Small transformer and choke shops keep asking us for a bench machine that winds toroidal coils, the ring-shaped ones. Today they thread the wire through by hand, and it's slow and uneven. I'd like a machine where a seated operator drops in a core without tools, loads the wire, presses start, and gets a preset number of evenly spaced turns. Finished coils run from 16 to 50 mm across and up to 25 mm high, and the hole never ends up smaller than 8 mm. Wire is enamelled copper from 0.2 to 1 mm, and the thick stuff needs up to 30 N of pull to lie tight. It should manage at least 800 turns a minute.

It has to stand on an ordinary bench, so no more than 600 wide, 800 deep and 600 high, and two people must be able to lift it: 50 kg at most. It runs on 220 V single phase in a dry workshop, all day. The electrics follow EN 60204-1. An emergency stop has to cut the drives, and nothing may start again until someone resets it. Customers should be able to change whatever wears fastest themselves, without stripping the machine.

We'd sell about 150 a year, and I want the build cost near 3,500 euros, bought parts included. We're an ordinary small machine builder: lathes, mills, saws, sheet metal, welding and an assembly bench. Nearby firms do castings, mouldings, extrusions, printing, grinding, spark erosion, heat treatment and plating, and the rest comes from catalogues.

**Design reasoning**

**Getting a ring through an 8 mm hole**

A closed core can only be wound by something that passes through it. I use a split ring, the shuttle: it links through the core, stores wire in a groove in its rim, then keeps turning and lays one turn each revolution. The smallest hole sets its section. Across a coil 25 high, a ring of 139 mean diameter bows by 12.5²/(2 × 69.5) = 1.1 mm. A section 5 wide and 4 deep, with its inner corners rounded at 2, then needs a hole of about 6.3, or 7.3 with a 1 mm wire beside it. A section 7 wide would use up the whole 8 mm with that wire.

The groove is 3 deep and 3.5 wide, about 9 mm². Each turn stores π × 139 = 0.44 m. At 60 % fill that is only about seven turns, or 3 m, of 1 mm wire. Long coils in thick wire will need reloading, and so will coils of many layers in thinner wire: at 0.5 mm the groove is full after 3 × (1/0.5)² = 12 m. I accept that for the small hole. It misses the brief's single start, so I ask the buyer whether coils taking more than one filling may be wound in several loads.

The ring is 42CrMo4, turned from heat-treated tube, so that no later quench warps it, and polished. A plain gap would catch wire, so the ends meet in a hooked scarf that slides together sideways and is held by a catch 0.2 high. Spark erosion cuts that shape. It is a costly step, and I spend it only on the shuttle and its joint piece.

**Turning the ring at speed**

Gear teeth are the obvious drive, but the groove leaves walls of (5 − 3.5)/2 = 0.75 mm and no room for them. Instead the back of a toothed belt wraps the rear 158° of the ring and leaves the front free for the coil. With 80 N in each span and friction of 0.5, it slips at 2 × 80 × tanh(0.5 × 2.76/2) = 96 N.

The belt's pulleys have 10 teeth, so they turn 4.8 times as fast as the ring. A 3,000 rpm servo put straight on the drive pulley would give 625 turns a minute, which is too slow. A second belt, 32 teeth to 20, brings the ring to 1,000. The 400 W motor's 1.27 N m then gives 1.27 × 3.0 × 0.9/0.0715 = 48 N at the rim, against the 30 N asked.

Three acetal rollers run inside the ring. Round belts turn them at the ring's surface speed, so the ring needn't drag them round. A fourth roller sits on a quill that a lever turns through 150°. A helical slot in the quill's barrel draws the roller back 13 mm, clear of the ring, so the shuttle can be opened and linked through the core by hand. The whole head stands on one 12 mm plate of 6061 with a C-shaped mouth for coil and hands. The rollers' bearing housings are eccentric by 0.5 mm, so each roller can be set to touch the ring.

Wire enters through a ceramic eyelet and a felt clamp, rounds a measuring wheel, then passes a second clamp and a guide pulley. While winding, it slides between a felt pad and a polished stainless plate, which keeps it tight. A fibre sensor counts the loops.

**Holding coils from 16 to 50**

Three polyurethane rollers grip the coil: two on swinging arms, one on a slide linked to both, so one squeeze of the handles opens all three. They close on 13.3 and open to 55: a 16 mm coil with one layer of 1 mm wire has a core of 14, which a stop at 14.3 would leave loose. The coil's centre moves only about 3 mm over that range, and the table slides 6 each way to bring the hole back over the shuttle.

Each closing spring is compressed from 51 to 39 at 16.8 N/mm, so it pushes with 202 N, 19 mm from the arm's pivot. At the handles, 106 mm out, that takes 202 × 19/106 = 36 N, rising to nearly 50 N with the arms fully open.

The two arm rollers turn the coil to space the turns. A stepper on each arm would add 0.7 kg to each hand movement and need a second drive. One stepper under the deck, one belt and two telescopic cardan shafts turn both rollers at the same speed for less money.

**Keeping head and table in line**

A cast bed would be stiff, but its pattern has to be paid for by 150 machines a year. The cost aim decides for a cabinet of 2 mm sheet, laser-cut, folded and welded, with an 8 mm steel bed plate under the deck tying head to table. Dowels place both. The first of each pair enters a reamed hole and the second a slot pointing at it, so nothing is fitted by hand. The deck slopes 9.4° toward the operator.

The same volume settles the rest. Head plate, table base and blocks are milled, housings turned from free-cutting steel, shafts from C45. Rollers are turned from rod, since a few hundred a year don't justify moulds. Motors, belts, bearings, the pulleys of the motor and index belts, springs, cardan shafts and electrics are bought.

The emergency stop opens both channels of a safety relay. That removes the servo's torque and drops a contactor, which cuts the servo drive's mains and the stepper drive's 24 V. Only the reset button restores them.

**Order of building**

The cabinet is welded and painted, then fitted with fan, mains switch and inlet. Bed plate, table base and index drive go in next. The head is built on the bench with its rear belts, motor and rear guard, then bolted to its foot block. Each arm gets its spring on the bench, drawn short by a stud, and drops into its holder; the studs come out once links and cover are on. The shuttle belt, pad and sensor follow. The electrics are wired on a tray that slides in through a rear opening of 372 × 232.

**Check against the brief**

- Size: met against 600 wide, 600 high and 800 deep. 515 wide, 520 high and 680 deep, about 690 with the table forward. That leaves the hood asked for below 600 − 520 = 80 in height and 800 − 690 = 110 in depth. The motor stands 24 mm out past the cabinet's left side.
- Mass: about 40 kg by estimate without the hood, against 50; to be weighed with it.
- Coil diameter: met for bare cores from 13.3 to 55. That takes in a 16 mm coil with one layer of 1 mm wire, whose core is 16 − 2 × 1 = 14. Missed for a 16 mm coil wound thicker than (16 − 13.3)/2 = 1.35, whose core is smaller still; for that the arms must close further, which takes smaller flanges on the core rollers. Height 25: met; with the hole centred, a 50 mm coil passes the backing plate by about 4 mm. Hole of 8: 7.3 needed, which leaves about 0.3 all round for centring; to be tested.
- Speed: met by the ratios, 1,000 turns a minute unloaded against the 800 asked; the speed held under 30 N of pull is to be tested.
- Wire pull: the drive gives 48 N; the shuttle's joint and the rollers' hold on the coil are to be tested at 30 N.
- Core change without tools: to be tested. Handles, release lever and shuttle joint work by hand, but if the ring has to leave its rollers, the shuttle belt must be slackened first, and that takes a hook spanner. In that case the tension eccentric must get a hand lever.
- Count, even spacing and the full wire range: to be tested, but a coil taking more than one filling, 3 m at 1 mm or 12 m at 0.5 mm, misses the single start.
- Supply: met, 220 V and about 550 W. Running all day isn't shown: the heat in the cabinet and the life of belts and bearings have to be worked out.
- Emergency stop and reset: provided in the circuit; to be tested with the rest of EN 60204-1.
- Wear parts: met for shuttle belt, felts and shuttle rollers, which come off from the open side once the pad and the fibre sensor's arm are out of the way; the shuttle has to come off before its rollers. The core rollers come out with their spindles, once clips and cardan pins are off. Belts behind the head plate need the guard and the motor plate off.
- Cost: not costed; parts and labour have to be added up against the 3,500 euros before release. The sheet cabinet, the single index motor and the absence of moulds and patterns serve it.

The weak spots are mine. The winding side has no guard, and the handwheel spins at 2,000 rpm in the open, so safe guarding is missed, and that needs a risk assessment before sale. Before release both must go under an interlocked hood, with a lock if the shuttle's measured stopping time calls for one. Its hinge, its room round pad, wire and handles, and its switch's way into the safety relay have still to be worked out. The model doesn't have this hood yet. Ten-tooth pulleys at 4,800 rpm are smaller than belt makers like, which makes the shuttle belt a regular spare. How long it lasts is still open and needs an endurance run; if that is too short, the pulleys must grow and the second belt's step-up of 32 to 20 shrink to match. With the arms shut and empty, the front roller meets the shuttle after 0.8 of the table's 6 mm, so the table is set with a core in. Links and bronze bushes want oil every week.

design.py (build123d, millimetres) builds the pieces and their assembly, and ends with product, the parts list, where each made piece names the folder of its shop programs. Its other words: bodies: what moves as one, the first standing still; joins: how the copies of a body hold; joints: a tree, each at 0 in the pose drawn; stops: copies that meet at the end of a range; loops: pins that close a linkage; couples: gears, screws, belts and cables; followers: pushed along until they touch; springs: their two ends; cables: drawn only; order: each copy with the way it comes from, and how far; show: about six seconds of the product at work; yearly: how many are made in a year; spec: the ratings, loads, sizes and flows of such a product; drives: what moves each axis; tools: tool points with their payload; harnesses: wires and cables with their ends, holds and runs, cut to length. Part 1 of 7:

FILE: design.py
"""Belt-type toroidal coil winder: cabinet, winding head, wire feed, core table and index drive.

The deck slopes. On it, x runs to the right, v up the slope from the front edge and h square to it.
On the head plate places are (v, h), and w is the distance to the right of the plate's face.
"""
import functools
import math
from collections import namedtuple

from build123d import *


# ---------------------------------------------------------------- standard sizes
CLEAR = {3: 3.4, 4: 4.5, 5: 5.5, 6: 6.6, 8: 9}  # ISO 273
COARSE = {3: 0.5, 4: 0.7, 5: 0.8, 6: 1, 8: 1.25}
CORE = {3: 2.5, 4: 3.3, 5: 4.2, 6: 5, 8: 6.8}
COUNTERBORE = {4: 8, 5: 10, 6: 11, 8: 15}  # DIN 974
CAP_HEADS = {3: (5.5, 2.5), 4: (7, 3), 5: (8.5, 4), 6: (10, 5), 8: (13, 6)}  # ISO 4762: head, key
PAN_HEADS = {3: (5.6, 2.4), 4: (8, 3.1), 5: (9.5, 3.7), 5.5: (10.4, 4.5)}  # ISO 7045 and 7049: head, height
NUTS = {3: (5.5, 2.4), 4: (7, 3.2)}  # ISO 4032
Ring = namedtuple("Ring", "bore outside thick")
WASHERS = {3: Ring(3.2, 7, 0.5), 4: Ring(4.3, 9, 0.8), 5: Ring(5.3, 10, 1), 6: Ring(6.4, 12, 1.6)}  # ISO 7089
KM5, KM6, KM_PITCH = Ring(25, 38, 7), Ring(30, 45, 7), 1.5  # DIN 981
ThumbScrew = namedtuple("ThumbScrew", "thread long head high")
ShoulderScrew = namedtuple("ShoulderScrew", "d long thread thread_l head high key")  # ISO 7379
Bearing = namedtuple("Bearing", "bore inner outside wide")  # ISO 15
B624, B698, B608 = Bearing(4, 6.9, 13, 5), Bearing(8, 11.5, 19, 6), Bearing(8, 12.5, 22, 7)
B6900, B6000, B6201 = Bearing(10, 13.8, 22, 6), Bearing(10, 15.1, 26, 8), Bearing(12, 18.4, 32, 10)
CLINCH = {4: (5.4, 7.9), 5: (6.4, 8.7)}  # hole, body
SPRING_PIN_TAPERS = {2: 0.45, 3: 0.6}
CLIPS = {3.2: (7, 0.6), 5: (11, 0.7), 6: (12, 0.7), 8: (16, 1)}  # DIN 6799, by groove: outside, thickness
CLIP_END = 3  # a shaft's length past the face that its clip bears on
PRESS_FIT, RUNNING_FIT = 0.03, 0.04
KNURL_PITCH, KNURL_DEPTH = 1.2, 0.09  # DIN 82 RAA; drawn shallower than it is rolled

# ---------------------------------------------------------------- cabinet
WIDTH, DEPTH = 480, 538
SHEET, BEND_R, SHELL_BEND_R = 2, 3, 4
FLOOR_Z, BOTTOM_Z, FRONT_Z, TOP_Z = 15, 17, 137, 293
SLOPE, CONSOLE_SLOPE = 9.4, 61.5
DECK_Y = 350
DECK_Z = FRONT_Z + DECK_Y * math.tan(math.radians(SLOPE))
TOP_Y = DECK_Y + (TOP_Z - DECK_Z) / math.tan(math.radians(CONSOLE_SLOPE))
PROFILE = [(0, BOTTOM_Z), (0, FRONT_Z), (DECK_Y, DECK_Z), (TOP_Y, TOP_Z), (DEPTH, TOP_Z)]
SIDE_FLANGE, FLANGE_X = 36, 218
FLOOR_INSET, FLOOR_LIP, FLOOR_LIP_Y = (6, 10), (300, 14), 3
FEET_Y, FLOOR_SCREWS_Y = (50, 488), (20, 190, 348, 518)
FLOOR_HATCH, FLOOR_HATCH_AT = (180, 120), (-50, 100)  # the index belt is changed through it
FLOOR_HATCH_SCREWS = [(x, y) for x in (-99, 99) for y in (-69, 69)]
HATCH, HATCH_AT, HATCH_LAP, HATCH_SILL = (372, 232), (32, 147), 18, 13  # rear opening, seen from behind; the electrics slide out through it
VENT, VENT_PITCH, VENT_COUNT = (40, 4), (12, 50), (24, 2)  # air outlet
HATCH_SCREWS = [(x, z) for x in (-196, 196) for z in (-105, 0, 105)]
INLET = (200, 150)  # x, z of the mains inlet
COOLER, GRILLE, GRILLE_H = (283, 99), 105, 10  # y, z of the fan on the right wall
GRILLE_WALL, GRILLE_BARB, FILTER_BASE_T = 2, (0.5, 1.5), 3
FILTER_SIDE = GRILLE - 2 * GRILLE_WALL - 0.2
ROCKER, FUSES, FUSE_THREAD = (487, 81), [(522, 101), (522, 67)], 12
SCREEN_SIZE, SCREEN_DEPTH, SCREEN = (204, 150), 33, (121, 82)  # x, and up the console
SCREEN_SCREWS = [(x, y) for x in (-60, 60) for y in (-52, 13)]
SCREEN_CUT, SCREEN_CUT_AT = (80, 35), (0, -27.5)  # way for the touch panel's plugs
SCREEN_FOIL, SCREEN_GLASS = ((-95, 95), (-49, 62)), ((-77, 77), (-36, 50))
PANEL_SIZE, PANEL, PANEL_T = (130, 236), (144.5, 136), 1.5
PANEL_CUT, INDEX_CUT = (104, 210), (84, 38)  # openings in the deck
CONTROL_HOLE = 22.4  # IEC 60947-5-1
CONTACT_DEPTH, CONTACT_SPAN = 46, (16, 26)  # of a contact block, and over its terminals
PANEL_SCREWS = [(x, y) for x in (-60, 60) for y in (-113, 0, 113)]
BUTTONS = {"Red": (-31, -75), "Green": (31, -75), "Blue": (-31, -23), "Yellow": (31, -23)}
STICK, STOP = (0, 27), (0, 76)
LABEL, LABEL_BELOW, LABEL_BESIDE = (27, 17, 0.2), 26, (35.5, 23.5)
LABELS = [*[(x, y - LABEL_BELOW) for x, y in BUTTONS.values()], (LABEL_BESIDE[0], STOP[1]),
          *[(a * LABEL_BESIDE[0], STICK[1] + b * LABEL_BESIDE[1]) for a, b in ((1, 0), (0, 1), (-1, 0), (0, -1))]]
STICK_D, STICK_SHAFT, STICK_PIVOT_Z = 4, (7, 30), 2
BED_X, BED_V, BED_T = (-195, 20), (15, 345), 8
GLANDS = {"power": (-160, 230), "encoder": (-158, 202), "length": (-180, 330), "count": (-166, 292)}  # behind the head
GLAND_THREAD, GLAND_PITCH, GLAND_THREAD_L, GLAND_ACROSS, GLAND_H = 12, 1.5, 9, 15, 21  # EN 62444

# ---------------------------------------------------------------- electrics
# The mounting plate is a tray that is wired on the bench. It slides in on standoffs, under the heads of two studs, and takes two screws at the rear.
CHASSIS_X, CHASSIS_REAR, CHASSIS_Z, STANDOFF_D = (-212, 150), 523, 37, 7.1
CHASSIS_FRONT = [(CHASSIS_X[0] + 8, 130), (-145, 130), (-145, 150), (-8, 150), (-8, 74), (CHASSIS_X[1], 74)]
CHASSIS_STUDS, CHASSIS_SCREWS, CHASSIS_FORK_L = [(-172, 142), (135, 86)], [(-172, 514), (135, 514)], 12
TRAY_STUD_D, TRAY_STUD_RISE, TRAY_STUD_NECK, TRAY_STUD_HEAD = 16, 4, 4, 8
CHASSIS_POSTS = [*CHASSIS_SCREWS, (-110, 340), (40, 340)]
SERVO_DRIVE_AT, DRIVE_TAB_W, DRIVE_TAB_OVER = (485, 137), 110, 90  # y, z on the upright tab
SUPPLY_AT, STEP_DRIVE_AT, STEP_DRIVE_HOLES = (48, 143), (-140, 190), 112
RAIL_X, RAIL_Y, RAIL_L, RAIL_H, RAIL_SCREWS = -39, 362, 330, 7.5, (-150, 0, 150)
CONTACTOR_X, RELAY_X, PLC_X, TERMINAL_X, FILTER_X = -180, -144, -75, -4, 106
TERMINAL_ROW = ["Earth terminal-1", "Earth terminal-2", "Earth terminal-3", "Drive fuse-1", "Control fuse-1", *[f"Terminal-{k}" for k in range(1, 9)]]
JUMPERS, JUMPER_POLES, END_STOP_W = (1, 5), 4, 9.5  # the first terminal under each bar
DUCTS_Y, DUCT_X, DUCT_SIZE, DUCT_PITCH, DUCT_SCREWS = (275, 449), -30, (300, 25, 40), 20, (-120, 120)
BACK_STUDS, COVER_STUD, BED_EARTH = [(200, 220), (185, 260)], (122, 180), (8, 275)  # earth points: x and z; on the bed plate x and v
EARTH_WASHER, RING_LUG_T = Ring(4.3, 8, 0.5), 0.8

# ---------------------------------------------------------------- catalogue sizes
NEMA_SIDE, NEMA_L, NEMA_PITCH, NEMA_PILOT, NEMA_SHAFT_L = 56.4, 56, 47.14, 38.1, 21  # NEMA 23
NEMA_FRONT, NEMA_REAR, NEMA_LEADS = 5, 14, (0, -NEMA_SIDE / 2, 8.5 - NEMA_L)
FAN_SIDE, FAN_T, FAN_PITCH, FAN_FLANGE, FAN_HOLE = 92, 25, 82.5, 4, 6
FAN_BORE, FAN_HUB, FAN_BLADES, FAN_STRUT, FAN_LEAD = 88, 37, 7, 3, 1.4
TAB = (0.8, 6.3, 8.5)  # IEC 61210
ROCKER_RIM, ROCKER_CUT, ROCKER_DEPTH, ROCKER_PIVOT_Z, ROCKER_TILT = (31, 25), (28.5, 22), 17, 1.1, 13
ROCKER_TABS = [(x, y) for x in (0, 10) for y in (-5.5, 5.5)]
INLET_CUT, INLET_DEPTH, INLET_PINS = (27.5, 20), 16, [(7, -2), (-7, -2), (0, 2)]  # live, neutral, earth
RUBBER_FOOT_SEAT, RUBBER_FOOT_WASHER = 4.2, (5.3, 12.6, 1)
SERVO_DRIVE, SERVO_DRIVE_SINK, SERVO_DRIVE_HOLES = (40, 143, 170), 51, 156
SERVO_SOCKETS_X, SERVO_SOCKETS = 8, {"command": 24, "safe torque off": -8, "encoder": -40}
SUPPLY_SIZE, SUPPLY_TERMINALS, SUPPLY_POLES, SUPPLY_PITCH = (129, 97, 30), (56, -12, 19.5), 7, 9.5
SUPPLY_HOLES = [(x, y) for x in (-52.5, 52.5) for y in (-38.5, 38.5)]
RailCase = namedtuple("RailCase", "wide long nose shoulder high entry poles pitch")  # heights count from the rail's face
PLC = RailCase(wide=110, long=100, nose=50, shoulder=47.5, high=70, entry=37.5, poles=19, pitch=5.08)
CONTACTOR = RailCase(wide=45, long=58, nose=35, shoulder=51, high=73, entry=25, poles=5, pitch=8.5)
RELAY, RELAY_UPPER = RailCase(wide=22.5, long=100, nose=80, shoulder=89.5, high=109.5, entry=60, poles=4, pitch=5), 80  # and its second row of clamps
MAINS_FILTER = RailCase(wide=35, long=76, nose=52, shoulder=40, high=62, entry=22, poles=3, pitch=9)
TERMINAL = RailCase(wide=6.2, long=48, nose=34, shoulder=31.5, high=42, entry=14.5, poles=1, pitch=6.4)
RAIL_HOOK = 5.5
AMPLIFIER_SIZE, AMPLIFIER_AT, AMPLIFIER_HOLES = (72, 30, 10), (281, 20), [(-24, -8), (24, -8)]  # on the head block, where it is set from outside

# ---------------------------------------------------------------- winding head
HEAD_X, HEAD_T = -77, 12
HEAD_OUTLINE = [(225, 0), (350, 0), (350, 293), (167, 293), (167, 280), (122, 280), (122, 293), (99, 293), (73, 259), (73, 203),
                (108, 177), (167, 177), (167, 119), (120, 119), (108, 107), (108, 36), (123, 21), (225, 21)]
HEAD_RADII = {4: 3.5, 5: 3.5, 8: 10, 9: 16, 11: 5.5, 12: 22, 17: 3.5}  # by corner
HEAD_REAR, HEAD_TOP = HEAD_OUTLINE[2]
SPARE_HOLES, SPARE_D, SPARE_MOUTH, NOTCH_HOLE = [(91, 258.5), (82.5, 249)], 5, 6, (150, HEAD_OUTLINE[4][1])
FOOT_BOLTS = [(245, 25), (328, 25)]
BLOCK_SIZE = (45, 125, 36)  # foot block behind the head plate
BLOCK_AT = (HEAD_X - HEAD_T - BLOCK_SIZE[0] / 2, HEAD_REAR - BLOCK_SIZE[1] / 2)
BLOCK_BOLTS, BLOCK_SINK = [(-12, -50), (-12, 46), (8, -18), (8, 18)], 11
DOWEL_D, DOWEL_L, DOWEL_IN = 6, 16, 7  # dowels hold the shuttle's plane to the table
DOWEL_SLOT_PLAY = 1  # the second dowel of a pair stands in a slot, with this room each way along it and a running fit across
HEAD_DOWELS, BLOCK_DOWELS = [(255, 12), (340, 12)], [(10, -54), (8, 36)]
RING, RING_W = (146, 151), 27
RING_D, RING_DEEP, RING_WIDE, RING_JOINT = 139, 4, 5, 20  # mean diameter, section, place of the joint
RING_GROOVE, RING_CORNER, RING_LIP = (3, 3.5), 2, 0.35  # depth and width of the wire store; radii of the inner corners and of the rims
RING_IN, RING_OUT = (RING_D - RING_DEEP) / 2, (RING_D + RING_DEEP) / 2
# The joint is a hooked scarf that is slid together sideways. Both tips are tucked in, and a catch on the leaf in the bore keeps the ends in line
JOINT_L, JOINT_LAP, JOINT_PLAY, JOINT_RADII = 32, 8, 0.03, (0.15, 0.2, 0.25)
HOOK_L, HOOK_DEPTHS, TUCK_L, TUCK_DEPTHS, LEAF_T = 2, (1.8, 2.1, 1.5), 0.8, (2.8, 3.35), 0.5  # depths count from the bore: tip, crest, neck
CATCH_W, CATCH_H, CATCH_Y, CATCH_WINDOW_Y = 1, 0.2, (-1.2, -0.45), (-1.45, -0.2)  # its flanks slope 45 degrees
WIRE_HOLE, WIRE_HOLE_ANGLE = 1.2, 15
RING_X = HEAD_X + RING_W


def polar(centre, radius, degrees):
    return (centre[0] + radius * math.cos(math.radians(degrees)), centre[1] + radius * math.sin(math.radians(degrees)))


WIRE_W = RING_W + RING_WIDE / 2  # the wire sweeps over the shuttle's side, the rollers' lips and the backing plate in this plane
ROLLER_D, ROLLER_ROOT, ROLLER_GROOVE_R, ROLLER_LIP, ROLLER_FACE, ROLLER_FACE_D = 29, 26, RING_CORNER + 0.02, 0.8, 30, 20
ROLLER_HUB, ROLLER_HUB_W, ROLLER_HUB_FIT, ROLLER_SCREW_HOLE = (18, 11), 23, 0.06, 4.1  # the steel hub behind and at the face, and its step
ROLLERS = [polar(RING, RING_IN - ROLLER_ROOT / 2, a) for a in (35, -35, -103)]
DARK_D, DARK_BORE, DARK_BACK, DARK_ANGLE, QUILL_THROW = 28, 19, 15, 96, 3
DARK_FACE, DARK_SEAT, DARK_BARB, DARK_WASHER = WIRE_W - 0.3, B608.outside - 0.05, 0.3, Ring(CLEAR[4], 11, 1.2)
DARK_WASHER_W = DARK_FACE - DARK_WASHER.thick
DARK_BEARING_W, DARK_STUD_END = DARK_WASHER_W - B608.wide, DARK_WASHER_W - 1.8
DARK = polar(RING, RING_IN - DARK_D / 2, DARK_ANGLE)
QUILL = polar(DARK, -QUILL_THROW, DARK_ANGLE)
BARREL_D, BARREL_END, QUILL_D, QUILL_W = 42, -104, 24, (-90, 14)
QUILL_STUD = polar((0, 0), QUILL_THROW, DARK_ANGLE)
LEVER_ANGLE, LEVER_W, RELEASE_TURN, RELEASE_LEAD = 255, -77, 150, 32
LEVER_SEAT_D, LEVER_SEAT_R, LEVER_NECK, LEVER_STUD_L, LEVER_GRIP = 8.5, 10.5, (8, 24), 9, (15, 32, 42)
BARREL_FLANGE, BARREL_SCREW_R, BARREL_SCREW_ANGLES = (58, 6), 24.5, (43, 223)
DETENT_W, DETENT_L, DETENT_BALL, DETENT_STROKE, DETENT_GAP, DIMPLE = -30, 14, 3.5, 1, 0.1, 1.4
DETENT_OUT = DETENT_GAP + DIMPLE - DETENT_BALL / 2 * (math.sqrt(2) - 1)  # of the ball, when it sits in its dimple
DIMPLES = [(90 + turn, DETENT_W + RELEASE_LEAD * turn / 360) for turn in (0, RELEASE_TURN)]  # the ball holds the quill shut and open
DRIVER, TENSIONER, TOP_PULLEY, REAR_PULLEY = (130, 54), (100, 243), (232, 223), (235, 96)
DRIVER_TURN = 180  # the low pulley drives, for the belt wraps half of it: five teeth in mesh
# From where it runs, the tension eccentric slackens the belt by 9.5 for a change of shuttle or belt, and takes up 2.5
TENSION_THROW, TENSION_ANGLE, TENSION_COLLAR, TENSION_KNOB = 3, 300, 36, Ring(KM6.bore, 50, 14)
TENSION_SEAT = polar(TENSIONER, TENSION_THROW, TENSION_ANGLE)
WHEEL, WHEEL_D, WHEEL_W, WHEEL_HUB_D, WHEEL_TURN = (277, 273), 76, (RING_W - 4, RING_W + 4), 20, 72
WHEEL_ROOT, WHEEL_HOLE, WHEEL_HOLES_R = 69, 6, 22.5
WHEEL_SENSOR, WHEEL_SENSOR_W, WHEEL_SENSOR_L = polar(WHEEL, WHEEL_HOLES_R, 0), WHEEL_W[0] - 0.4, 42
MAIN = (300, 128)
JOCKEY, JOCKEY_D, JOCKEY_T, JOCKEY_SCREWS = (245, 141), 36, 12, [(277, 157.5), (269, 145)]
JOCKEY_SPACER, JOCKEY_STUD_L, JOCKEY_RIM, JOCKEY_ADJUST = Ring(8.1, 12, 5), 10, 8, 3
JOCKEY_SPACERS_W = [JOCKEY_T + k * (JOCKEY_SPACER.thick + B608.wide) for k in range(2)]
JOCKEY_BEARINGS_W = [w + JOCKEY_SPACER.thick for w in JOCKEY_SPACERS_W]
JOCKEY_SLOT = (24.9, 26, 1.6)  # floor, top and width of the screwdriver slot in its stud
HANDWHEEL_D, HANDWHEEL_W, HANDWHEEL_RIM, HANDWHEEL_HUB = 77, (82, 118), 14, 25
HANDWHEEL_SEAT_L, HANDWHEEL_DISH, HANDWHEEL_PIN, HANDWHEEL_PIN_Z = 22, 30, (3, 24), 14
CARTRIDGES = [*ROLLERS, REAR_PULLEY, WHEEL]
CARTRIDGE_THROW, CARTRIDGE_SEAT, CARTRIDGE_COLLAR, CARTRIDGE_W = 0.5, 26, 33, (-20, 12)
SPANNER_HOLE, SPANNER_DEPTH, SPANNER_W = 3, 2.5, 2.2  # for a hook spanner with a pin
CARTRIDGE_HOLES, TENSION_HOLES = (0, 270), (170, 250)
NOSE_W, FRONT_BEARING_W = CARTRIDGE_W[1], CARTRIDGE_W[1] - B6000.wide  # every housing carries a 6000 close behind its overhung wheel
DRIVE_REAR_W, MAIN_REAR_W, HOUSING_FLANGE, DRIVE_FLANGE, HOUSING_NOSE = -30, -19.5, (48, 4), (36, 4), 32
SHAFTS = [(DRIVER, DRIVE_REAR_W), (MAIN, MAIN_REAR_W)]
DRIVE_SPACER, MAIN_SPACER = [Ring(10.1, 13, FRONT_BEARING_W - w - B6900.wide) for _, w in SHAFTS]
SEAT_END, HOUSING_SEAT, BARREL_SEAT, SEAT_PLAY = 3 - HEAD_T, 31, 34, 0.05
SHAFT_D, SHAFT_FLAT, FLAT_L, COLLAR_D, COLLAR_W = 8, 3.5, 6, 13, NOSE_W + 1  # flats and collars
SEAT_FIT, JOURNAL_FIT, END_PLAY = 0.01, 0.005, 0.05  # a bearing's turning ring is pressed (N7, k5), its standing ring slides (H7, g6)
SEAT_608, SEAT_624 = [b.outside - SEAT_FIT for b in (B608, B624)]
SHOULDER_698, SHOULDER_6900, SHOULDER_608, SHOULDER_624 = 17, 20, 19, 11.5  # bores behind the seats
JOURNAL_D, MAIN_JOURNAL_D, WAIST_D, SLIP_D = B698.bore + JOURNAL_FIT, B6000.bore + JOURNAL_FIT, B6000.bore - 0.4, SHAFT_D - 0.02
STUD_608, STUD_624 = [b.bore - 0.01 for b in (B608, B624)]
L_PITCH, L_TEETH, L_BELT_TEETH, L_WIDE, L_BACK, L_LAND = 9.525, 10, 86, 19, 1.3, 0.38  # ISO 5296, 322 L 075
L_R, BELT_W, PULLEY_W, PULLEY_FLANGE_D, FLANGE_BORE = L_PITCH * L_TEETH / (2 * math.pi), RING_W, (RING_W - 10, RING_W + 10), 36, 25
STAKED_D, STAKES = 26.6, 8
SHEAVE_D, MAIN_SHEAVE_D, MAIN_SHEAVE_HUB, SHEAVE_W, CORD, CORD_W = 32, 83, 24, (-34, -22), 4, (-31, -25)
T5, T5_W, T5_BELT_TEETH, MOTOR_TEETH, SHAFT_TEETH, MAIN_TEETH = 5, -48, 130, 32, 20, 48
HUB_TO_BELT, HUB_SCREW_Z = 13.5, 3  # of the bought timing pulleys
ROLLER_SCREW_W, PULLEY_SCREW_W, SHEAVE_SCREW_W, T5_HUB_W = 18, BELT_W, sum(CORD_W) / 2, T5_W + HUB_TO_BELT
MOTOR, MOTOR_W, MOTOR_L, MOTOR_SPIGOT, MOTOR_PLATE_T = (202, 175), -65, 120, 50, 8
MOTOR_FLANGE_T, MOTOR_SOCKETS = 7.5, {"encoder": -88, "power": -53}  # behind the flange
MOTOR_SEAMS, MOTOR_SEAM_W, MOTOR_CAP_SCREWS = (-18, -100), 0.6, [(x, y) for x in (-25, 25) for y in (-15, 15)]  # of its end shields and encoder cap
MOTOR_SOCKET, MOTOR_PLUG, PLUG_BARB = (16, 6), (22, 16), 0.4  # side and height
MOTOR_BOLTS = [polar((0, 0), 35, a) for a in (45, 135, 225, 315)]
IDLERS, IDLER_D, IDLER_SPACER = [(298, 71), (189.4, 86.5)], B6201.outside, Ring(12.1, 17, 4)
IDLER_R, IDLER_SLOT = IDLER_D / 2 + 1.7, [polar(IDLERS[1], 4, a) for a in (145, -35)]  # the second one tightens the motor belt
PILLARS, PILLAR_D, PILLAR_L = [(225, 68), (185, 236), (274, 190)], 12, -HEAD_T - MOTOR_W - MOTOR_PLATE_T
MOTOR_PLATE = [(171, 74), (218, 57), (311, 57), (311, 84), (286, 198), (198, 251), (171, 251)]

# ---------------------------------------------------------------- guards behind the head plate
GUARD_T, GUARD_RIM_W = 1.5, -HEAD_T - 8.5
GUARD = [(170, 127), (170, 35), (322, 50), (347, 105), (347, 150), (260, 253), (167, 253), (167, 208)]
GUARD_NOTCH_V, GUARD_TONGUE_H = 236, (128, 136)  # the tongue's lower edge beside the nose guard, and over it
GUARD_MOUTH_H, GUARD_SCREWS = 76, [(205, 228), (262, 160), (262, 74)]  # below the mouth's top the motor belt runs out to the drive pulley
GUARD_NOSE_FLAT = 16
NOSE_GUARD_W, NOSE_GUARD_R, NOSE_GUARD_WALLS = -35.5, 18.5, (46, 30)  # about the lowest roller; how far its upper and lower wall reach
NOSE_GUARD_FOOT_H = 86  # where its underside passes the belt guard's front wall
PULLEY_GUARD_R, PULLEY_GUARD_L = DRIVER[1] - GUARD[1][1], GUARD[1][0] - DRIVER[0]  # about the drive pulley

# ---------------------------------------------------------------- pressure pad, sensors, wire feed
PAD, PAD_SIZE, PAD_SHIFT, PAD_TURN = (129.5, 150.5), (60, 52), 13, -6
BACKING_T, FELT_T, PAD_T, CLEVIS_PIN_Z = 1, 5, 3, 13.5
BACKING_W, PAD_W, CLEVIS_W = WIRE_W - BACKING_T, WIRE_W + FELT_T, WIRE_W + FELT_T + PAD_T
CLEVIS_PIN_W = CLEVIS_W + CLEVIS_PIN_Z
CLEVIS_D, CLEVIS_L, CLEVIS_SLOT, CLEVIS_SLOT_Z, CLEVIS_FLAT, CLEVIS_FLAT_Z = 14, 20, 5.1, 7.5, 6, 9.5
PAD_HOLE, PAD_HOLES = 2.5, [(PAD_SHIFT, -14.5), (PAD_SHIFT, 14.5)]
BACKING, STEM = [(-25, -30), (45, -36), (45, -22), (57, -8), (57, 17), (-29, 34), (-22, 15)], (123.5, 153.5)
BACKING_HOLE, BACKING_HOLE_AT = 4, (51.5, 12)
STEM_BORE, STEM_L, STEM_HEAD = 8, 58, (16, 2)
BACKING_ARM_W, BACKING_ARM_T, BACKING_BOSS_L, BACKING_SCREWS = 16, 9, 19, (52, 66)
POST, POST_D, POST_L = (321, 199), 15, 94
POST_HOLE, POST_HOLE_W = 5, 13  # for a pin spanner
ROD_D, ROD_W, ROD_ANGLE, ROD_OFFSET, ROD_ENDS, ROD_BEND_R = 12, 67.5, 32, 36.5, (-98, 74), 36
CROSS_CLAMP_X, CROSS_CLAMP_Y, CROSS_CLAMP_T, CROSS_CLAMP_EDGE = (-12.5, 12.5), (-14, 55), 20, 0.6
TONGUE, TONGUE_Z, TONGUE_HOLE = (5, 9), 10, 3.1
SENSOR_POST, SENSOR_POST_D, SENSOR_STUD_L, FIBRE_AT, SENSOR_W = (272, 112), 10, 10, (209, 136), 39
SENSOR_ARM_W, SENSOR_ARM_T, SENSOR_SLOT_L, FIBRE_NUT, FIBRE_W = 12, 2, 40, Ring(6, 10, 2.4), SENSOR_W - 2
GUIDE, GUIDE_D, GUIDE_ROOT, GUIDE_ANGLE, GUIDE_SCREW_AT = (96, 321), 42, 28, -76, 44
GUIDE_ARM_W, GUIDE_ARM_T, GUIDE_ARM_SLOT, GUIDE_BOSS_D, GUIDE_BOSS_L, GUIDE_BORE = 20, 6, (30, 51), 17, 14, 8
GUIDE_SHANK_D, GUIDE_SHOULDER, GUIDE_KNOB_D, GUIDE_KNOB_W = GUIDE_BORE - SEAT_PLAY, RING_W - 9, 21, (-51, -46)
GUIDE_LOCK_W, GUIDE_LOCK_ANGLE, GUIDE_LOCK_SCREW = -3, 225, ThumbScrew(thread=4, long=10, head=14, high=4)
GUIDE_PULLEY_Z = (-6.5, B624.wide)
GUIDE_RANGE = [GUIDE_ARM_T - RING_W - GUIDE_PULLEY_Z[0], -GUIDE_BOSS_L - GUIDE_KNOB_W[1]]
CLAMPS_V, CLAMP_STUDS_X, CLAMP_FELT = (180, 325), (-81, -25), (48, 20, 10)
CLAMP_X, CLAMP_SPAN = sum(CLAMP_STUDS_X) / 2, CLAMP_STUDS_X[1] - CLAMP_STUDS_X[0]
CLAMP_BASE_T, CLAMP_TOP_T, STUD_TOP, FELT_R, THUMB_NUT = 2, 1.5, 42, 2, Ring(3, 23, 6)
CLAMP_PIN, CLAMP_PIN_D = (-31, -5), 2
CLAMP_TOP_H = HEAD_TOP + CLAMP_BASE_T + 2 * CLAMP_FELT[2]
EDGE_X = HEAD_X - HEAD_T / 2
EYELET_H, EYELET_D, EYE_PLATE_H, EYE_PLATE_T, EYE_PLATE_SCREWS_H = 304, 6, (265, 316), 5, (272, 286)
ANCHOR_V, ANCHOR = 104, Ring(5.3, 8, 6)

# ---------------------------------------------------------------- core table; x counts from the shuttle's plane
BASE_X, BASE_V, BASE_T, BASE_CORNER, BASE_SINK = (-136, 63), (-10, 117), 12, 14, 6
BASE_SCREWS = [(x, v) for x in (-127, 54) for v in (30, 108)]
BASE_DOWELS = [(52, 60), (-120, 70)]
BED_DOWEL_PAIRS = [[(RING_X + x, v) for x, v in BASE_DOWELS], [(BLOCK_AT[0] + x, BLOCK_AT[1] + v) for x, v in BLOCK_DOWELS]]
FOOT_X, FOOT_V, FOOT_T, TABLE_SLIDE, TABLE_LIFT = (-27, 55), (-24, 21), 10, 6, (-2, 11)
FOOT_TOP = BASE_T + FOOT_T
FOOT_TAIL, HOLD_DOWN_AT = (12, 71), (0, 58)  # a tail under a shoulder screw keeps the loosened table from tipping
FOOT_TAIL_SPOT, FOOT_TAIL_PLAY = 12, 0.1  # spot face under its head
KEY_W, KEY_H, KEY_IN, KEY_V = 8, 7, 4, (-1, 41)  # DIN 6885 A; the foot slides along it
KEY_SEAT, KEYWAY = KEY_W - PRESS_FIT, (KEY_W + SEAT_PLAY, KEY_H - KEY_IN + 0.3)  # the seat is P9
SLIDE_LOCK, SLIDE_LOCK_TURN, LOCK_WASHER = (41.5, 4), -10, Ring(6.4, 24, 4)
HEIGHT_LOCK, HEIGHT_LOCK_TURN, LOCK_SLEEVE = (8, 51), 143, Ring(6.4, 16, 25)  # v and h of its stud
LOCK_REACH, LOCK_HIGH, LOCK_LOOSE = 55, 28, 30
SLIDE_STUD_L, HEIGHT_STUD_L, LOCK_SLOT_W = 25, 50, DOWEL_D + 2 * SEAT_PLAY
FOOT_SLOT = [polar(SLIDE_LOCK, TABLE_SLIDE - SEAT_PLAY, a) for a in (-90, 90)]
TAIL_SLOT = [polar(HOLD_DOWN_AT, TABLE_SLIDE + 0.5, a) for a in (-90, 90)]
COLUMN_W, COLUMN_V, COLUMN_DOWELS_H = 30, (-9, 31), (34, 66)  # the dowels run in the left cheek's slot
CHEEK_T, CHEEK_V, CHEEK_TOP, CHEEK_STEP_V = 8, (-44, COLUMN_V[1]), 94, -26
CHEEK_SCREWS_V = (-18, 15)
CHEEKS_X = {1: COLUMN_W / 2 + CHEEK_T / 2 + 0.1, -1: -COLUMN_W / 2 - CHEEK_T / 2}
SADDLE_H, SADDLE_T, SADDLE_WING, SADDLE_REAR = 88, 10, 20, 34
SADDLE_SCREWS_V, SADDLE_SINK, CHEEK_STEP_H = (-1, 22), 8, SADDLE_H + TABLE_LIFT[0] - 0.5
ARM_H, BAR = 105, 12
PIVOT_X, ARM_ANGLE, ARM_NOSE, ARM_TAIL, ARM_LINK = 50.5, 20, 90.5, 109, 31
ARM_RANGE = (-4.3, 9.5)  # shut on a core of 13.3, open on 55
PIVOT_BORE, PIVOT_BUSH_D, BUSH_SEAT = 10, 12, 8
PIVOT_BUSH_L, PIVOT_FLANGE, PIVOT_GROOVE = 9, (18, 1), 8
PIVOT_PIN_D = (PIVOT_BORE - RUNNING_FIT, PIVOT_BORE + PRESS_FIT)  # in the bush, and in the holder
LINK_L, LINK_W, LINK_T, LINK_Z, LINK_PLAY = 66, 10, 2.5, {1: 3.4, -1: 6.1}, 0.1
LINK_SCREW, HOLD_DOWN = ShoulderScrew(4, BAR + 0.05, 3, 7, 7, 3, 2), ShoulderScrew(6, FOOT_T, 5, 9.5, 10, 4.5, 3)
SLIDE_WASHER = Ring(4.3, 9, 2)
SLIDE_SCREW = LINK_SCREW._replace(long=LINK_SCREW.long + SLIDE_WASHER.thick)
LINK_EYE = LINK_SCREW.d  # reamed
ARM_SLOT_Y, ARM_SLOT_X, ARM_SLOT_W = (-ARM_LINK - 20.5, -ARM_LINK + 5.5), 5.2, LINK_T + 2 * LINK_PLAY
SLIDE_GUIDE_X, SLIDE_GUIDE_V, SLIDE_GUIDE_SINK, SLIDE_TAIL, SLIDE_TAIL_HOLE = 17, (-25, 50), 5, 20, 4
SLIDE_PLAY = 0.1  # before the channel is hard anodised and the slide plated
CHANNEL, GUIDE_STEP_V, GUIDE_STEP_Z = (BAR + SLIDE_PLAY, BAR + SLIDE_PLAY), -13, 11.5
COVER_X, COVER_V, COVER_H, COVER_T, COVER_NOTCH = (64, 44.5), (-20, 38.5), 122.5, 2, (12, 30.5)
COVER_SCREWS, SLIDE_GUIDE_SCREWS = [(-12, 0), (12, 0)], [(-12, 26), (12, 26)]
COVER_SCREW_L, COVER_HOLE, COVER_SINK = 30, 5.5, 8.4  # ISO 7046, M4
SPRING_V, SPRING_SEAT_X, SPRING_SEAT_D, SPRING_COILS, SPRING_D, SPRING_BORE = -19, 56, 10.4, 14, 9.6, 5.2
# On the bench an M3 stud is screwed through the arm into the dowel, and its nut, on a sleeve, draws the spring to its fitted length. Arm, spring
# and dowel drop into holder and slide guide as one; the stud comes out when the links and the cover are on
SPRING_PIN_D, SPRING_PIN_L, SPRING_PIN_HEAD, SPRING_PIN_SEAT_W, DRAW_THREAD, DRAW_THREAD_L = 5, 33, (9.8, 2), 10, 3, 7
HOLDER_X, HOLDER_Y, HOLDER_Z, HOLDER_LIP_Y, HOLDER_SCREW = (-13, 16), (-19, 26), (-6, 10.5), (-12.5, -9), (-12, 4.5)
STOP_SCREW_AT, STOP_SCREW_Z, STOP_SCREW = 55, 7.5, ThumbScrew(thread=5, long=29, head=20, high=6)
HANDLE_LINKS = {1: (50, 184), -1: (54.5, -13)}  # handle's distance from the arm's end, and its bearing
HANDLE_LINK_L, HANDLE_LINK_W, HANDLE_LINK_T, HANDLE_SLOT, HANDLE_D, HANDLE_L = 58, 17, 6, (16, 56), 9, 52
HANDLE_STUD_L = 16
HUB_H, FLANGE_H, COIL_H, ROLLER_TOP = 127, 133, 137, 152
SIDE_ROLLER_D, FRONT_ROLLER_D, COIL_D, COIL_BORE, COIL_HIGH = 15, 18, 27, 10, 11
SIDE_FLANGE_D, FRONT_FLANGE_D, SIDE_HUB_D, FRONT_HUB_D = 19, 27, 13, 18
SIDE_BLEND_R, FRONT_BLEND_R, BUSH_COLLAR_D, BUSH_GROOVE, BUSH_GROOVE_H = 0.6, 2.5, 11, 0.8, 123
SPINDLE_SOCKET = (3, 3)  # in the front spindle's top: diameter, depth
HUB_FLOAT, ROLLER_FLOAT = 0.2, 0.1  # each core roller's end play: between its hub and the bush, and between the bush and the clip below
BUSH_BORE = 6  # and the core rollers' bore
ROLLER_SPINDLE_D = BUSH_BORE - PRESS_FIT - RUNNING_FIT  # a bush closes as it is pressed in
INDEX_X, INDEX_V, CROSS_H = 23, 81, (27, 90)
INDEX_PLACES = [(s * INDEX_X, INDEX_V) for s in (1, -1)]
CARDAN_TUBE_L, CARDAN_HUB_L, CARDAN_SHANK_L = 50, 10, 48  # from their crosses
YOKE_L, YOKE_PIN, YOKE_PIN_D, YOKE_SEAT_D, YOKE_SEAT_END = 14, 10.5, 2, 5.98, 7.5  # pins and seats
XL, XL_H, XL_BELT_TEETH, STEPPER_TEETH, INDEX_TEETH = 5.08, -35.5, 60, 18, 15  # 120 XL 037
INDEX_SCREW_H, STEPPER_SCREW_H = [XL_H + s * (HUB_TO_BELT - HUB_SCREW_Z) for s in (1, -1)]
STEPPER_V, STEPPER_H, STEPPER_PLATE, STEPPER_PLATE_T, STEPPER_SLOT_L = 166, -54, (96, 72), 4, 12
INDEX_BLOCK, INDEX_BLOCK_H, INDEX_BLOCK_SINK, INDEX_DOWEL_D, INDEX_DOWEL_L = (76, 30), -20, 6.5, 4, 12
INDEX_SPACER = Ring(8.1, 11, BASE_T - INDEX_BLOCK_H - 2 * B698.wide)
STEPPER_POSTS = [(x, STEPPER_V + v) for x in (-40, 40) for v in (-24, 24)]
INDEX_BLOCK_SCREWS, INDEX_DOWELS, INDEX_DOWEL_SEAT = [(0, -8), (0, 8)], [(-10, -10), (10, 10)], INDEX_DOWEL_L / 2 + 1


def arm_point(side, along, opened=0):
    """x and v of a place on an arm's centre line; side is 1 on the right."""
    x, v = polar((PIVOT_X, 0), along, 90 + ARM_ANGLE - opened)
    return (side * x, v)


def slide_pin_v(opened=0):
    x, v = arm_point(1, -ARM_LINK, opened)
    return v - math.sqrt(LINK_L ** 2 - x ** 2)


NOSE_X, NOSE_V = arm_point(1, ARM_NOSE)
COIL_V = NOSE_V - math.sqrt(((COIL_D + SIDE_ROLLER_D) / 2) ** 2 - NOSE_X ** 2)
FRONT_ROLLER_V = COIL_V - (COIL_D + FRONT_ROLLER_D) / 2
FORK_Y, FORK_Z = (slide_pin_v() - 10, slide_pin_v() + 11), (LINK_Z[1] - LINK_PLAY, LINK_Z[-1] + LINK_T + LINK_PLAY)
SLIDE_RANGE = [slide_pin_v(a) - slide_pin_v() for a in ARM_RANGE[::-1]]
GUIDE_SLOT_V, GUIDE_SLOT_W = (FRONT_ROLLER_V + SLIDE_RANGE[0] + 0.25, SLIDE_GUIDE_V[1] + 6), 11.5
SHUT_ANGLE = math.radians(ARM_ANGLE - ARM_RANGE[0])
STOP_SCREW_TIP = (arm_point(1, STOP_SCREW_AT, ARM_RANGE[0])[0] - SLIDE_GUIDE_X - 2 * math.sin(SHUT_ANGLE)) / math.cos(SHUT_ANGLE)
SIDES = {"right": 1, "left": -1}

# ---------------------------------------------------------------- frames
DECK = Pos(0, 0, FRONT_Z) * Rot(SLOPE, 0, 0)
HEAD = DECK * Pos(HEAD_X, 0, 0) * Location(Plane.YZ)
TABLE = DECK * Pos(RING_X, 0, 0)
SWITCHES = DECK * Pos(*PANEL, PANEL_T)
CONSOLE = Pos(0, DECK_Y, DECK_Z) * Rot(CONSOLE_SLOPE, 0, 0) * Pos(*SCREEN)
WALL = Pos(WIDTH / 2, 0, 0) * Location(Plane.YZ)
FAN_SEAT = WALL * Pos(*COOLER) * Rot(0, 0, SLOPE)
BACK = Location(Plane((0, DEPTH, 0), x_dir=(-1, 0, 0), z_dir=(0, 1, 0)))
CHASSIS = Pos(0, 0, CHASSIS_Z + SHEET)
CROSS_CLAMP = Pos(*POST, ROD_W) * Rot(0, 0, ROD_ANGLE)
FLIP = Rot(180, 0, 0)
BOTH = (1, -1)
CUT = Mode.SUBTRACT
ON_BASE = (Align.CENTER, Align.CENTER, Align.MIN)


def on_head(place, w=0, turn=0):
    return HEAD * Pos(*place, w) * Rot(0, 0, turn)


def on_table(place, h=0, turn=0):
    return TABLE * Pos(*place, h) * Rot(0, 0, turn)


def on_arm(side):
    return on_table((side * PIVOT_X, 0), ARM_H, side * ARM_ANGLE)


def on_handle_link(side):
    reach, bearing = HANDLE_LINKS[side]
    return on_table(polar(arm_point(side, -ARM_TAIL), reach, bearing), ARM_H - HANDLE_LINK_T, bearing + 180)


def facing(origin, z_dir, x_dir=None):
    return Location(Plane(origin, x_dir=x_dir, z_dir=z_dir))


def bearing_to(a, b):
    return math.degrees(math.atan2(b[1] - a[1], b[0] - a[0]))


def at(frame, x=0, y=0, z=0):
    return list((frame * Pos(x, y, z)).position)


def way(frame, x=0, y=0, z=1):
    return list((frame * Pos(x, y, z)).position - frame.position)


def cardan(side):
    """Places of a cardan shaft's members from below upward; a fork's pins lie along its x."""
    low, high = Vector(side * INDEX_X, INDEX_V, CROSS_H[0]), Vector(side * NOSE_X, NOSE_V, CROSS_H[1])
    along, right, up = (high - low).normalized(), Vector(polar((0, 0), 1, INDEX_TURN[side])), Vector(0, 0, 1)
    pins = along.cross(right).normalized()
    top = pins.cross(up).normalized()
    return [TABLE * facing(*p) for p in [(low, up, right), (low, right.cross(pins), right), (low, -along, pins),
                                         (high, along, pins), (high, top.cross(pins), top), (high, -up, top)]]


ROD_POINTS = [Vector(*PAD, CLEVIS_PIN_W), *[(CROSS_CLAMP * Pos(s, ROD_OFFSET)).position for s in ROD_ENDS]]
ROD_BEARING = bearing_to(PAD, tuple(ROD_POINTS[1]))
ROD_EYE = facing(ROD_POINTS[0], ROD_POINTS[1] - ROD_POINTS[0], (*polar((0, 0), 1, ROD_BEARING + 90), 0))
ROD_PATH = [Vector(0, 0, -TONGUE[1] / 2), *[(ROD_EYE.inverse() * Pos(q)).position for q in ROD_POINTS[1:]]]

# ---------------------------------------------------------------- belts
class Belt:
    """The pitch line of a belt that runs anticlockwise round wheels (centre, radius); a wheel outside the loop has a negative radius."""

    def __init__(self, wheels, teeth=1, first_tooth=0):
        self.wheels, self.headings, self.spans, self.wraps, self.starts, self.length = wheels, [], [], [], [], 0
        for (a, ra), (b, rb) in zip(wheels, wheels[1:] + wheels[:1]):
            self.headings.append(bearing_to(a, b) + math.degrees(math.asin((ra - rb) / math.dist(a, b))))
            self.spans.append(math.sqrt(math.dist(a, b) ** 2 - (ra - rb) ** 2))
        for k, (_, r) in enumerate(wheels):
            self.wraps.append(math.copysign(1, r) * (self.headings[k] - self.headings[k - 1]) % 360)
            self.starts.append(self.length)
            self.length += abs(r) * math.radians(self.wraps[k]) + self.spans[k]
        self.teeth, self.pitch = teeth, self.length / teeth
        self.lead = math.radians(first_tooth - self.entry(0)) * wheels[0][1] % self.pitch

    def entry(self, k):
        return self.headings[k - 1] - math.copysign(90, self.wheels[k][1])

    def phase(self, k):
        """The angle at which wheel k has a groove."""
        return self.entry(k) + math.degrees((self.lead - self.starts[k]) % self.pitch / self.wheels[k][1])

    def tooth_places(self):
        for n in range(self.teeth):
            s = self.lead + n * self.pitch
            k = max(i for i, start in enumerate(self.starts) if start <= s)
            centre, r = self.wheels[k]
            on_wheel = min(s - self.starts[k], abs(r) * math.radians(self.wraps[k]))
            heading = self.headings[k - 1] + math.degrees(on_wheel / r)
            yield Pos(*polar(polar(centre, r, heading - 90), s - self.starts[k] - on_wheel, heading)) * Rot(0, 0, heading)

    def line(self, outward=0):
        arcs = [[polar(centre, r + outward, self.headings[k - 1] - 90 + math.copysign(self.wraps[k], r) * f) for f in (0, 0.5, 1)]
                for k, (centre, r) in enumerate(self.wheels)]
        return Wire([e for a, b in zip(arcs, arcs[1:] + arcs[:1]) for e in (Edge.make_three_point_arc(*a), Edge.make_line(a[2], b[0]))])


def pitch_radius(pitch, teeth):
    return pitch * teeth / (2 * math.pi)


SHUTTLE_BELT = Belt([(DRIVER, L_R), (REAR_PULLEY, L_R), (JOCKEY, -JOCKEY_D / 2 - L_BACK), (TOP_PULLEY, L_R), (TENSIONER, L_R),
                     (RING, -RING_OUT - L_BACK)], L_BELT_TEETH, DRIVER_TURN)
MOTOR_BELT = Belt([(DRIVER, pitch_radius(T5, SHAFT_TEETH)), (IDLERS[0], IDLER_R), (MAIN, -pitch_radius(T5, MAIN_TEETH)),
                   (MOTOR, pitch_radius(T5, MOTOR_TEETH)), (IDLERS[1], -IDLER_R)], T5_BELT_TEETH, DRIVER_TURN)
LONG_CORD = Belt([(MAIN, MAIN_SHEAVE_D / 2), (ROLLERS[0], SHEAVE_D / 2), (ROLLERS[1], SHEAVE_D / 2)])
SHORT_CORD = Belt([(ROLLERS[1], SHEAVE_D / 2), (ROLLERS[2], SHEAVE_D / 2)])
INDEX_BELT = Belt([((0, STEPPER_V), pitch_radius(XL, STEPPER_TEETH)), *[((s * INDEX_X, INDEX_V), pitch_radius(XL, INDEX_TEETH)) for s in (-1, 1)]],
                  XL_BELT_TEETH, -90)
PULLEYS = [(DRIVER, DRIVER_TURN), *[(SHUTTLE_BELT.wheels[k][0], SHUTTLE_BELT.phase(k)) for k in (4, 3, 1)]]
MOTOR_TURN, MAIN_TURN = MOTOR_BELT.phase(3), MOTOR_BELT.phase(2)
INDEX_TURN = {1: INDEX_BELT.phase(2), -1: INDEX_BELT.phase(1)}


# ---------------------------------------------------------------- features, used inside BuildPart
def rod(d, z0, z1, places=((0, 0),), mode=Mode.ADD):
    with Locations(*[(*p, z0) for p in places]):
        Cylinder(d / 2, z1 - z0, align=ON_BASE, mode=mode)


def bore(d, z0, z1, places=((0, 0),)):
    rod(d, z0, z1, places, CUT)


def drill(d, start, along, depth, mode=CUT):
    with Locations(facing(start, along)):
        Cylinder(d / 2, depth, align=ON_BASE, mode=mode)


def block(xs, ys, zs, mode=Mode.ADD):
    with Locations((sum(xs) / 2, sum(ys) / 2, sum(zs) / 2)):
        Box(*[abs(b - a) for a, b in (xs, ys, zs)], mode=mode)


def centred(long, wide, z0, z1, mode=Mode.ADD):
    block((-long / 2, long / 2), (-wide / 2, wide / 2), (z0, z1), mode)


def turned(profile, mode=Mode.ADD):
    """Revolves a closed profile of (diameter, z) about z."""
    revolve(Face(Wire.make_polygon([(d / 2, 0, z) for d, z in profile])), Axis.Z, mode=mode)


def stepped(z0, *steps, edge=0.4):
    """A shaft from z0 through steps (diameter, up to z); edge is the chamfer of both ends, or of each."""
    starts = [z0, *[z for _, z in steps]]
    outline = [p for (d, z), start in zip(steps, starts) for p in ((d, start), (d, z))]
    (d0, _), (d1, z1), (e0, e1) = outline[0], outline[-1], edge if isinstance(edge, tuple) else (edge, edge)
    turned(dict.fromkeys([(0, z0), (d0 - 2 * e0, z0), (d0, z0 + e0), *outline[1:-1], (d1, z1 - e1), (d1 - 2 * e1, z1), (0, z1)]))


def relief(d, shoulder, side, pitch=None):
    """The groove in which a thread ends; side is the way from the shoulder to the thread."""
    p = pitch or COARSE[d]
    root = d - 1.4 * p
    turned([(root, shoulder), (root, shoulder + 1.3 * side * p), (d, shoulder + 2 * side * p), (d, shoulder)], CUT)


def knurl(d, z0, z1):
    with PolarLocations(d / 2, round(math.pi * d / KNURL_PITCH), 2), Locations((0, 0, z0)):
        Box(KNURL_DEPTH * math.sqrt(2), KNURL_DEPTH * math.sqrt(2), z1 - z0, rotation=(0, 0, 45), align=ON_BASE, mode=CUT)


def tapped(d, start, along, depth):
    """A blind thread; its core hole goes three pitches deeper."""
    drill(d, start, along, depth)
    drill(CORE[d], start, along, depth + 3 * COARSE[d])


def flat(*places):
    """Flats for set screws, on the +x side; several places share one."""
    block((SHAFT_FLAT, 6), (-6, 6), (min(places) - FLAT_L / 2, max(places) + FLAT_L / 2), CUT)


def prism(across, z0, z1, mode=Mode.ADD):
    """A hexagon of that size across its flats."""
    extrude(Face(Wire.make_polygon([(*polar((0, 0), across / math.sqrt(3), 60 * k), z0) for k in range(6)])), z1 - z0, dir=(0, 0, 1), mode=mode)


def countersink(d, places):
    """For ISO 10642 screws; places lie on the face and point out of it."""
    with Locations(*places):
        CounterSinkHole(CLEAR[d] / 2, 1.12 * d, 14, 90)


def counterbore(d, depth, places):
    """For ISO 4762 screws; places lie on the face and point out of it."""
    with Locations(*places):
        CounterBoreHole(CLEAR[d] / 2, COUNTERBORE[d] / 2, depth)


def outline(points, radii=None):
    """A face through corners, of which those in radii {index: radius} are rounded."""
    face = Face(Wire.make_polygon(points))
    for k, r in (radii or {}).items():
        face = face.fillet_2d(r, [face.vertices().sort_by_distance((*points[k], 0))[0]])
    return face


def slab(face, z0, z1, mode=Mode.ADD):
    extrude(Pos(0, 0, z0) * face, z1 - z0, dir=(0, 0, 1), mode=mode)


def strap(a, b, width, z0, z1, mode=Mode.ADD):
    """A bar or slot with round ends about a and b."""
    slab(Face(Belt([(a, width / 2), (b, width / 2)]).line()), z0, z1, mode)


def dowel_slot(first, second):
    """The ends of the second dowel's slot, which points at the first."""
    return [polar(second, s * DOWEL_SLOT_PLAY, bearing_to(first, second)) for s in BOTH]


def dowel_seats(d, z0, z1, dowels):
    """A reamed hole that places, and a slot that only keeps from turning."""
    bore(d, z0, z1, dowels[:1])
    strap(*dowel_slot(*dowels), d + RUNNING_FIT, z0, z1, CUT)


def window(long, wide, z0, z1, r, centre=(0, 0)):
    """An opening with round corners."""
    face = Pos(*centre, z0) * Face.make_rect(long, wide)
    add(Solid.extrude(face.fillet_2d(r, face.vertices()), (0, 0, z1 - z0)), mode=CUT)


def side_slot(xs, ys, z, width):
    """A slot with round ends at ys, milled along x."""
    extrude(Plane.YZ.offset(xs[0]) * Face(Belt([((y, z), width / 2) for y in ys]).line()), abs(xs[1] - xs[0]), dir=(xs[1] - xs[0], 0, 0), mode=CUT)


def folded(points, t=SHEET, r=BEND_R):
    """The section of a bent sheet, which lies to the right of the line through points."""
    headings = [bearing_to(a, b) for a, b in zip(points, points[1:])]
    other, radii = [], {}
    for k, (p, before, after) in enumerate(zip(points, headings[:1] + headings, headings + headings[-1:])):
        bend = (after - before + 180) % 360 - 180
        other.append(polar(p, t / math.cos(math.radians(bend / 2)), before + bend / 2 - 90))
        if abs(bend) > 1:
            radii[k], radii[2 * len(points) - 1 - k] = (r, r + t) if bend > 0 else (r + t, r)
    return outline([*points, *other[::-1]], radii)


# ---------------------------------------------------------------- standard parts
@functools.cache
def make_cap_screw(d, length):
    head, key = CAP_HEADS[d]
    with BuildPart() as p:
        stepped(-length, (d, 0), (head, d), edge=0.1 * d)
        prism(key, 0.45 * d, d, CUT)
    return p.part


@functools.cache
def make_pan_screw(d, length):
    head, high = PAN_HEADS[d]
    with BuildPart() as p:
        turned([(0, -length), (0.8 * d, -length), (d, 0.1 * d - length), (d, 0), (head, 0), (head, high), (0, high)])
        fillet(p.edges().filter_by(GeomType.CIRCLE).sort_by(Axis.Z)[-1], 0.55 * high)
        with Locations((0, 0, high)), PolarLocations(0, 2, angular_range=180):
            Box(0.5 * head, 0.2 * d, high, mode=CUT)
    return p.part


@functools.cache
def make_sunk_screw(d, length):
    with BuildPart() as p:
        turned([(0, -length), (0.8 * d, -length), (d, 0.1 * d - length), (d, -0.62 * d), (2.24 * d, 0), (0, 0)])
        prism({3: 2, 4: 2.5, 5: 3}[d], -0.45 * d, 0, CUT)
    return p.part


@functools.cache
def make_cover_screw():
    """Countersunk with a cross recess, ISO 7046."""
    with BuildPart() as p:
        turned([(0, -COVER_SCREW_L), (3.2, -COVER_SCREW_L), (4, 0.4 - COVER_SCREW_L), (4, 2 - COVER_SINK / 2), (COVER_SINK, 0), (0, 0)])
        with PolarLocations(0, 2, angular_range=180):
            Box(4.6, 0.9, 3, mode=CUT)
    return p.part


@functools.cache
def make_button_screw(length):
    with BuildPart() as p:
        turned([(0, -length), (3.2, -length), (4, 0.4 - length), (4, 0), (7.6, 0), (7.6, 0.35), (6.9, 0.9), (5.3, 1.7), (3.2, 2.2), (0, 2.2)])
        prism(2.5, 0.7, 2.2, CUT)
    return p.part


@functools.cache
def make_set_screw(d, length):
    with BuildPart() as p:
        stepped(-length, (d, 0), edge=0.1 * d)
        prism(d / 2, -2, 0, CUT)
    return p.part


@functools.cache
def make_nut(d):
    with BuildPart() as p:
        prism(NUTS[d][0], 0, NUTS[d][1])
        Hole(d / 2)
    return p.part


@functools.cache
def make_lock_nut(d):
    """With a nylon insert, ISO 10511."""
    across, high = NUTS[d]
    with BuildPart() as p:
        prism(across, 0, high)
        stepped(high, (across - 0.3, d + 1), edge=(0, 0.4))
        Hole(d / 2)
    return p.part


@functools.cache
def make_ring(inside, outside, high):
    """A washer, a sleeve, a bearing's ring or a coil spring's envelope."""
    with BuildPart() as p:
        rod(outside, 0, high)
        Hole(inside / 2)
    return p.part


def make_inner_ring(bearing):
    return make_ring(bearing.bore, bearing.inner, bearing.wide)


def make_outer_ring(bearing):
    return make_ring(bearing.inner + 0.4, bearing.outside, bearing.wide)


@functools.cache
def make_pin(d, z0, z1):
    with BuildPart() as p:
        stepped(z0, (d, z1), edge=0.1 * d)
    return p.part


@functools.cache
def make_spring_pin(d, length):
    """Slotted, ISO 8752."""
    with BuildPart() as p:
        rod(d, -length, 0)
        chamfer(p.edges().filter_by(GeomType.CIRCLE), SPRING_PIN_TAPERS[d], 0.1 * d)
        Hole(0.3 * d)
        block((-0.06 * d, 0.06 * d), (-d, 0), (-length, 0), CUT)
    return p.part


@functools.cache
def make_clinch_nut(d):
    with BuildPart() as p:
        rod(CLINCH[d][0], -0.9, 0)
        rod(CLINCH[d][1], 0, 2)
        Hole(d / 2)
    return p.part


@functools.cache
def make_clip(groove):
    with BuildPart() as p:
        rod(CLIPS[groove][0], 0, CLIPS[groove][1])
        Hole(groove / 2)
        block((0, 10), (-0.42 * groove, 0.42 * groove), (0, 1), CUT)
    return p.part
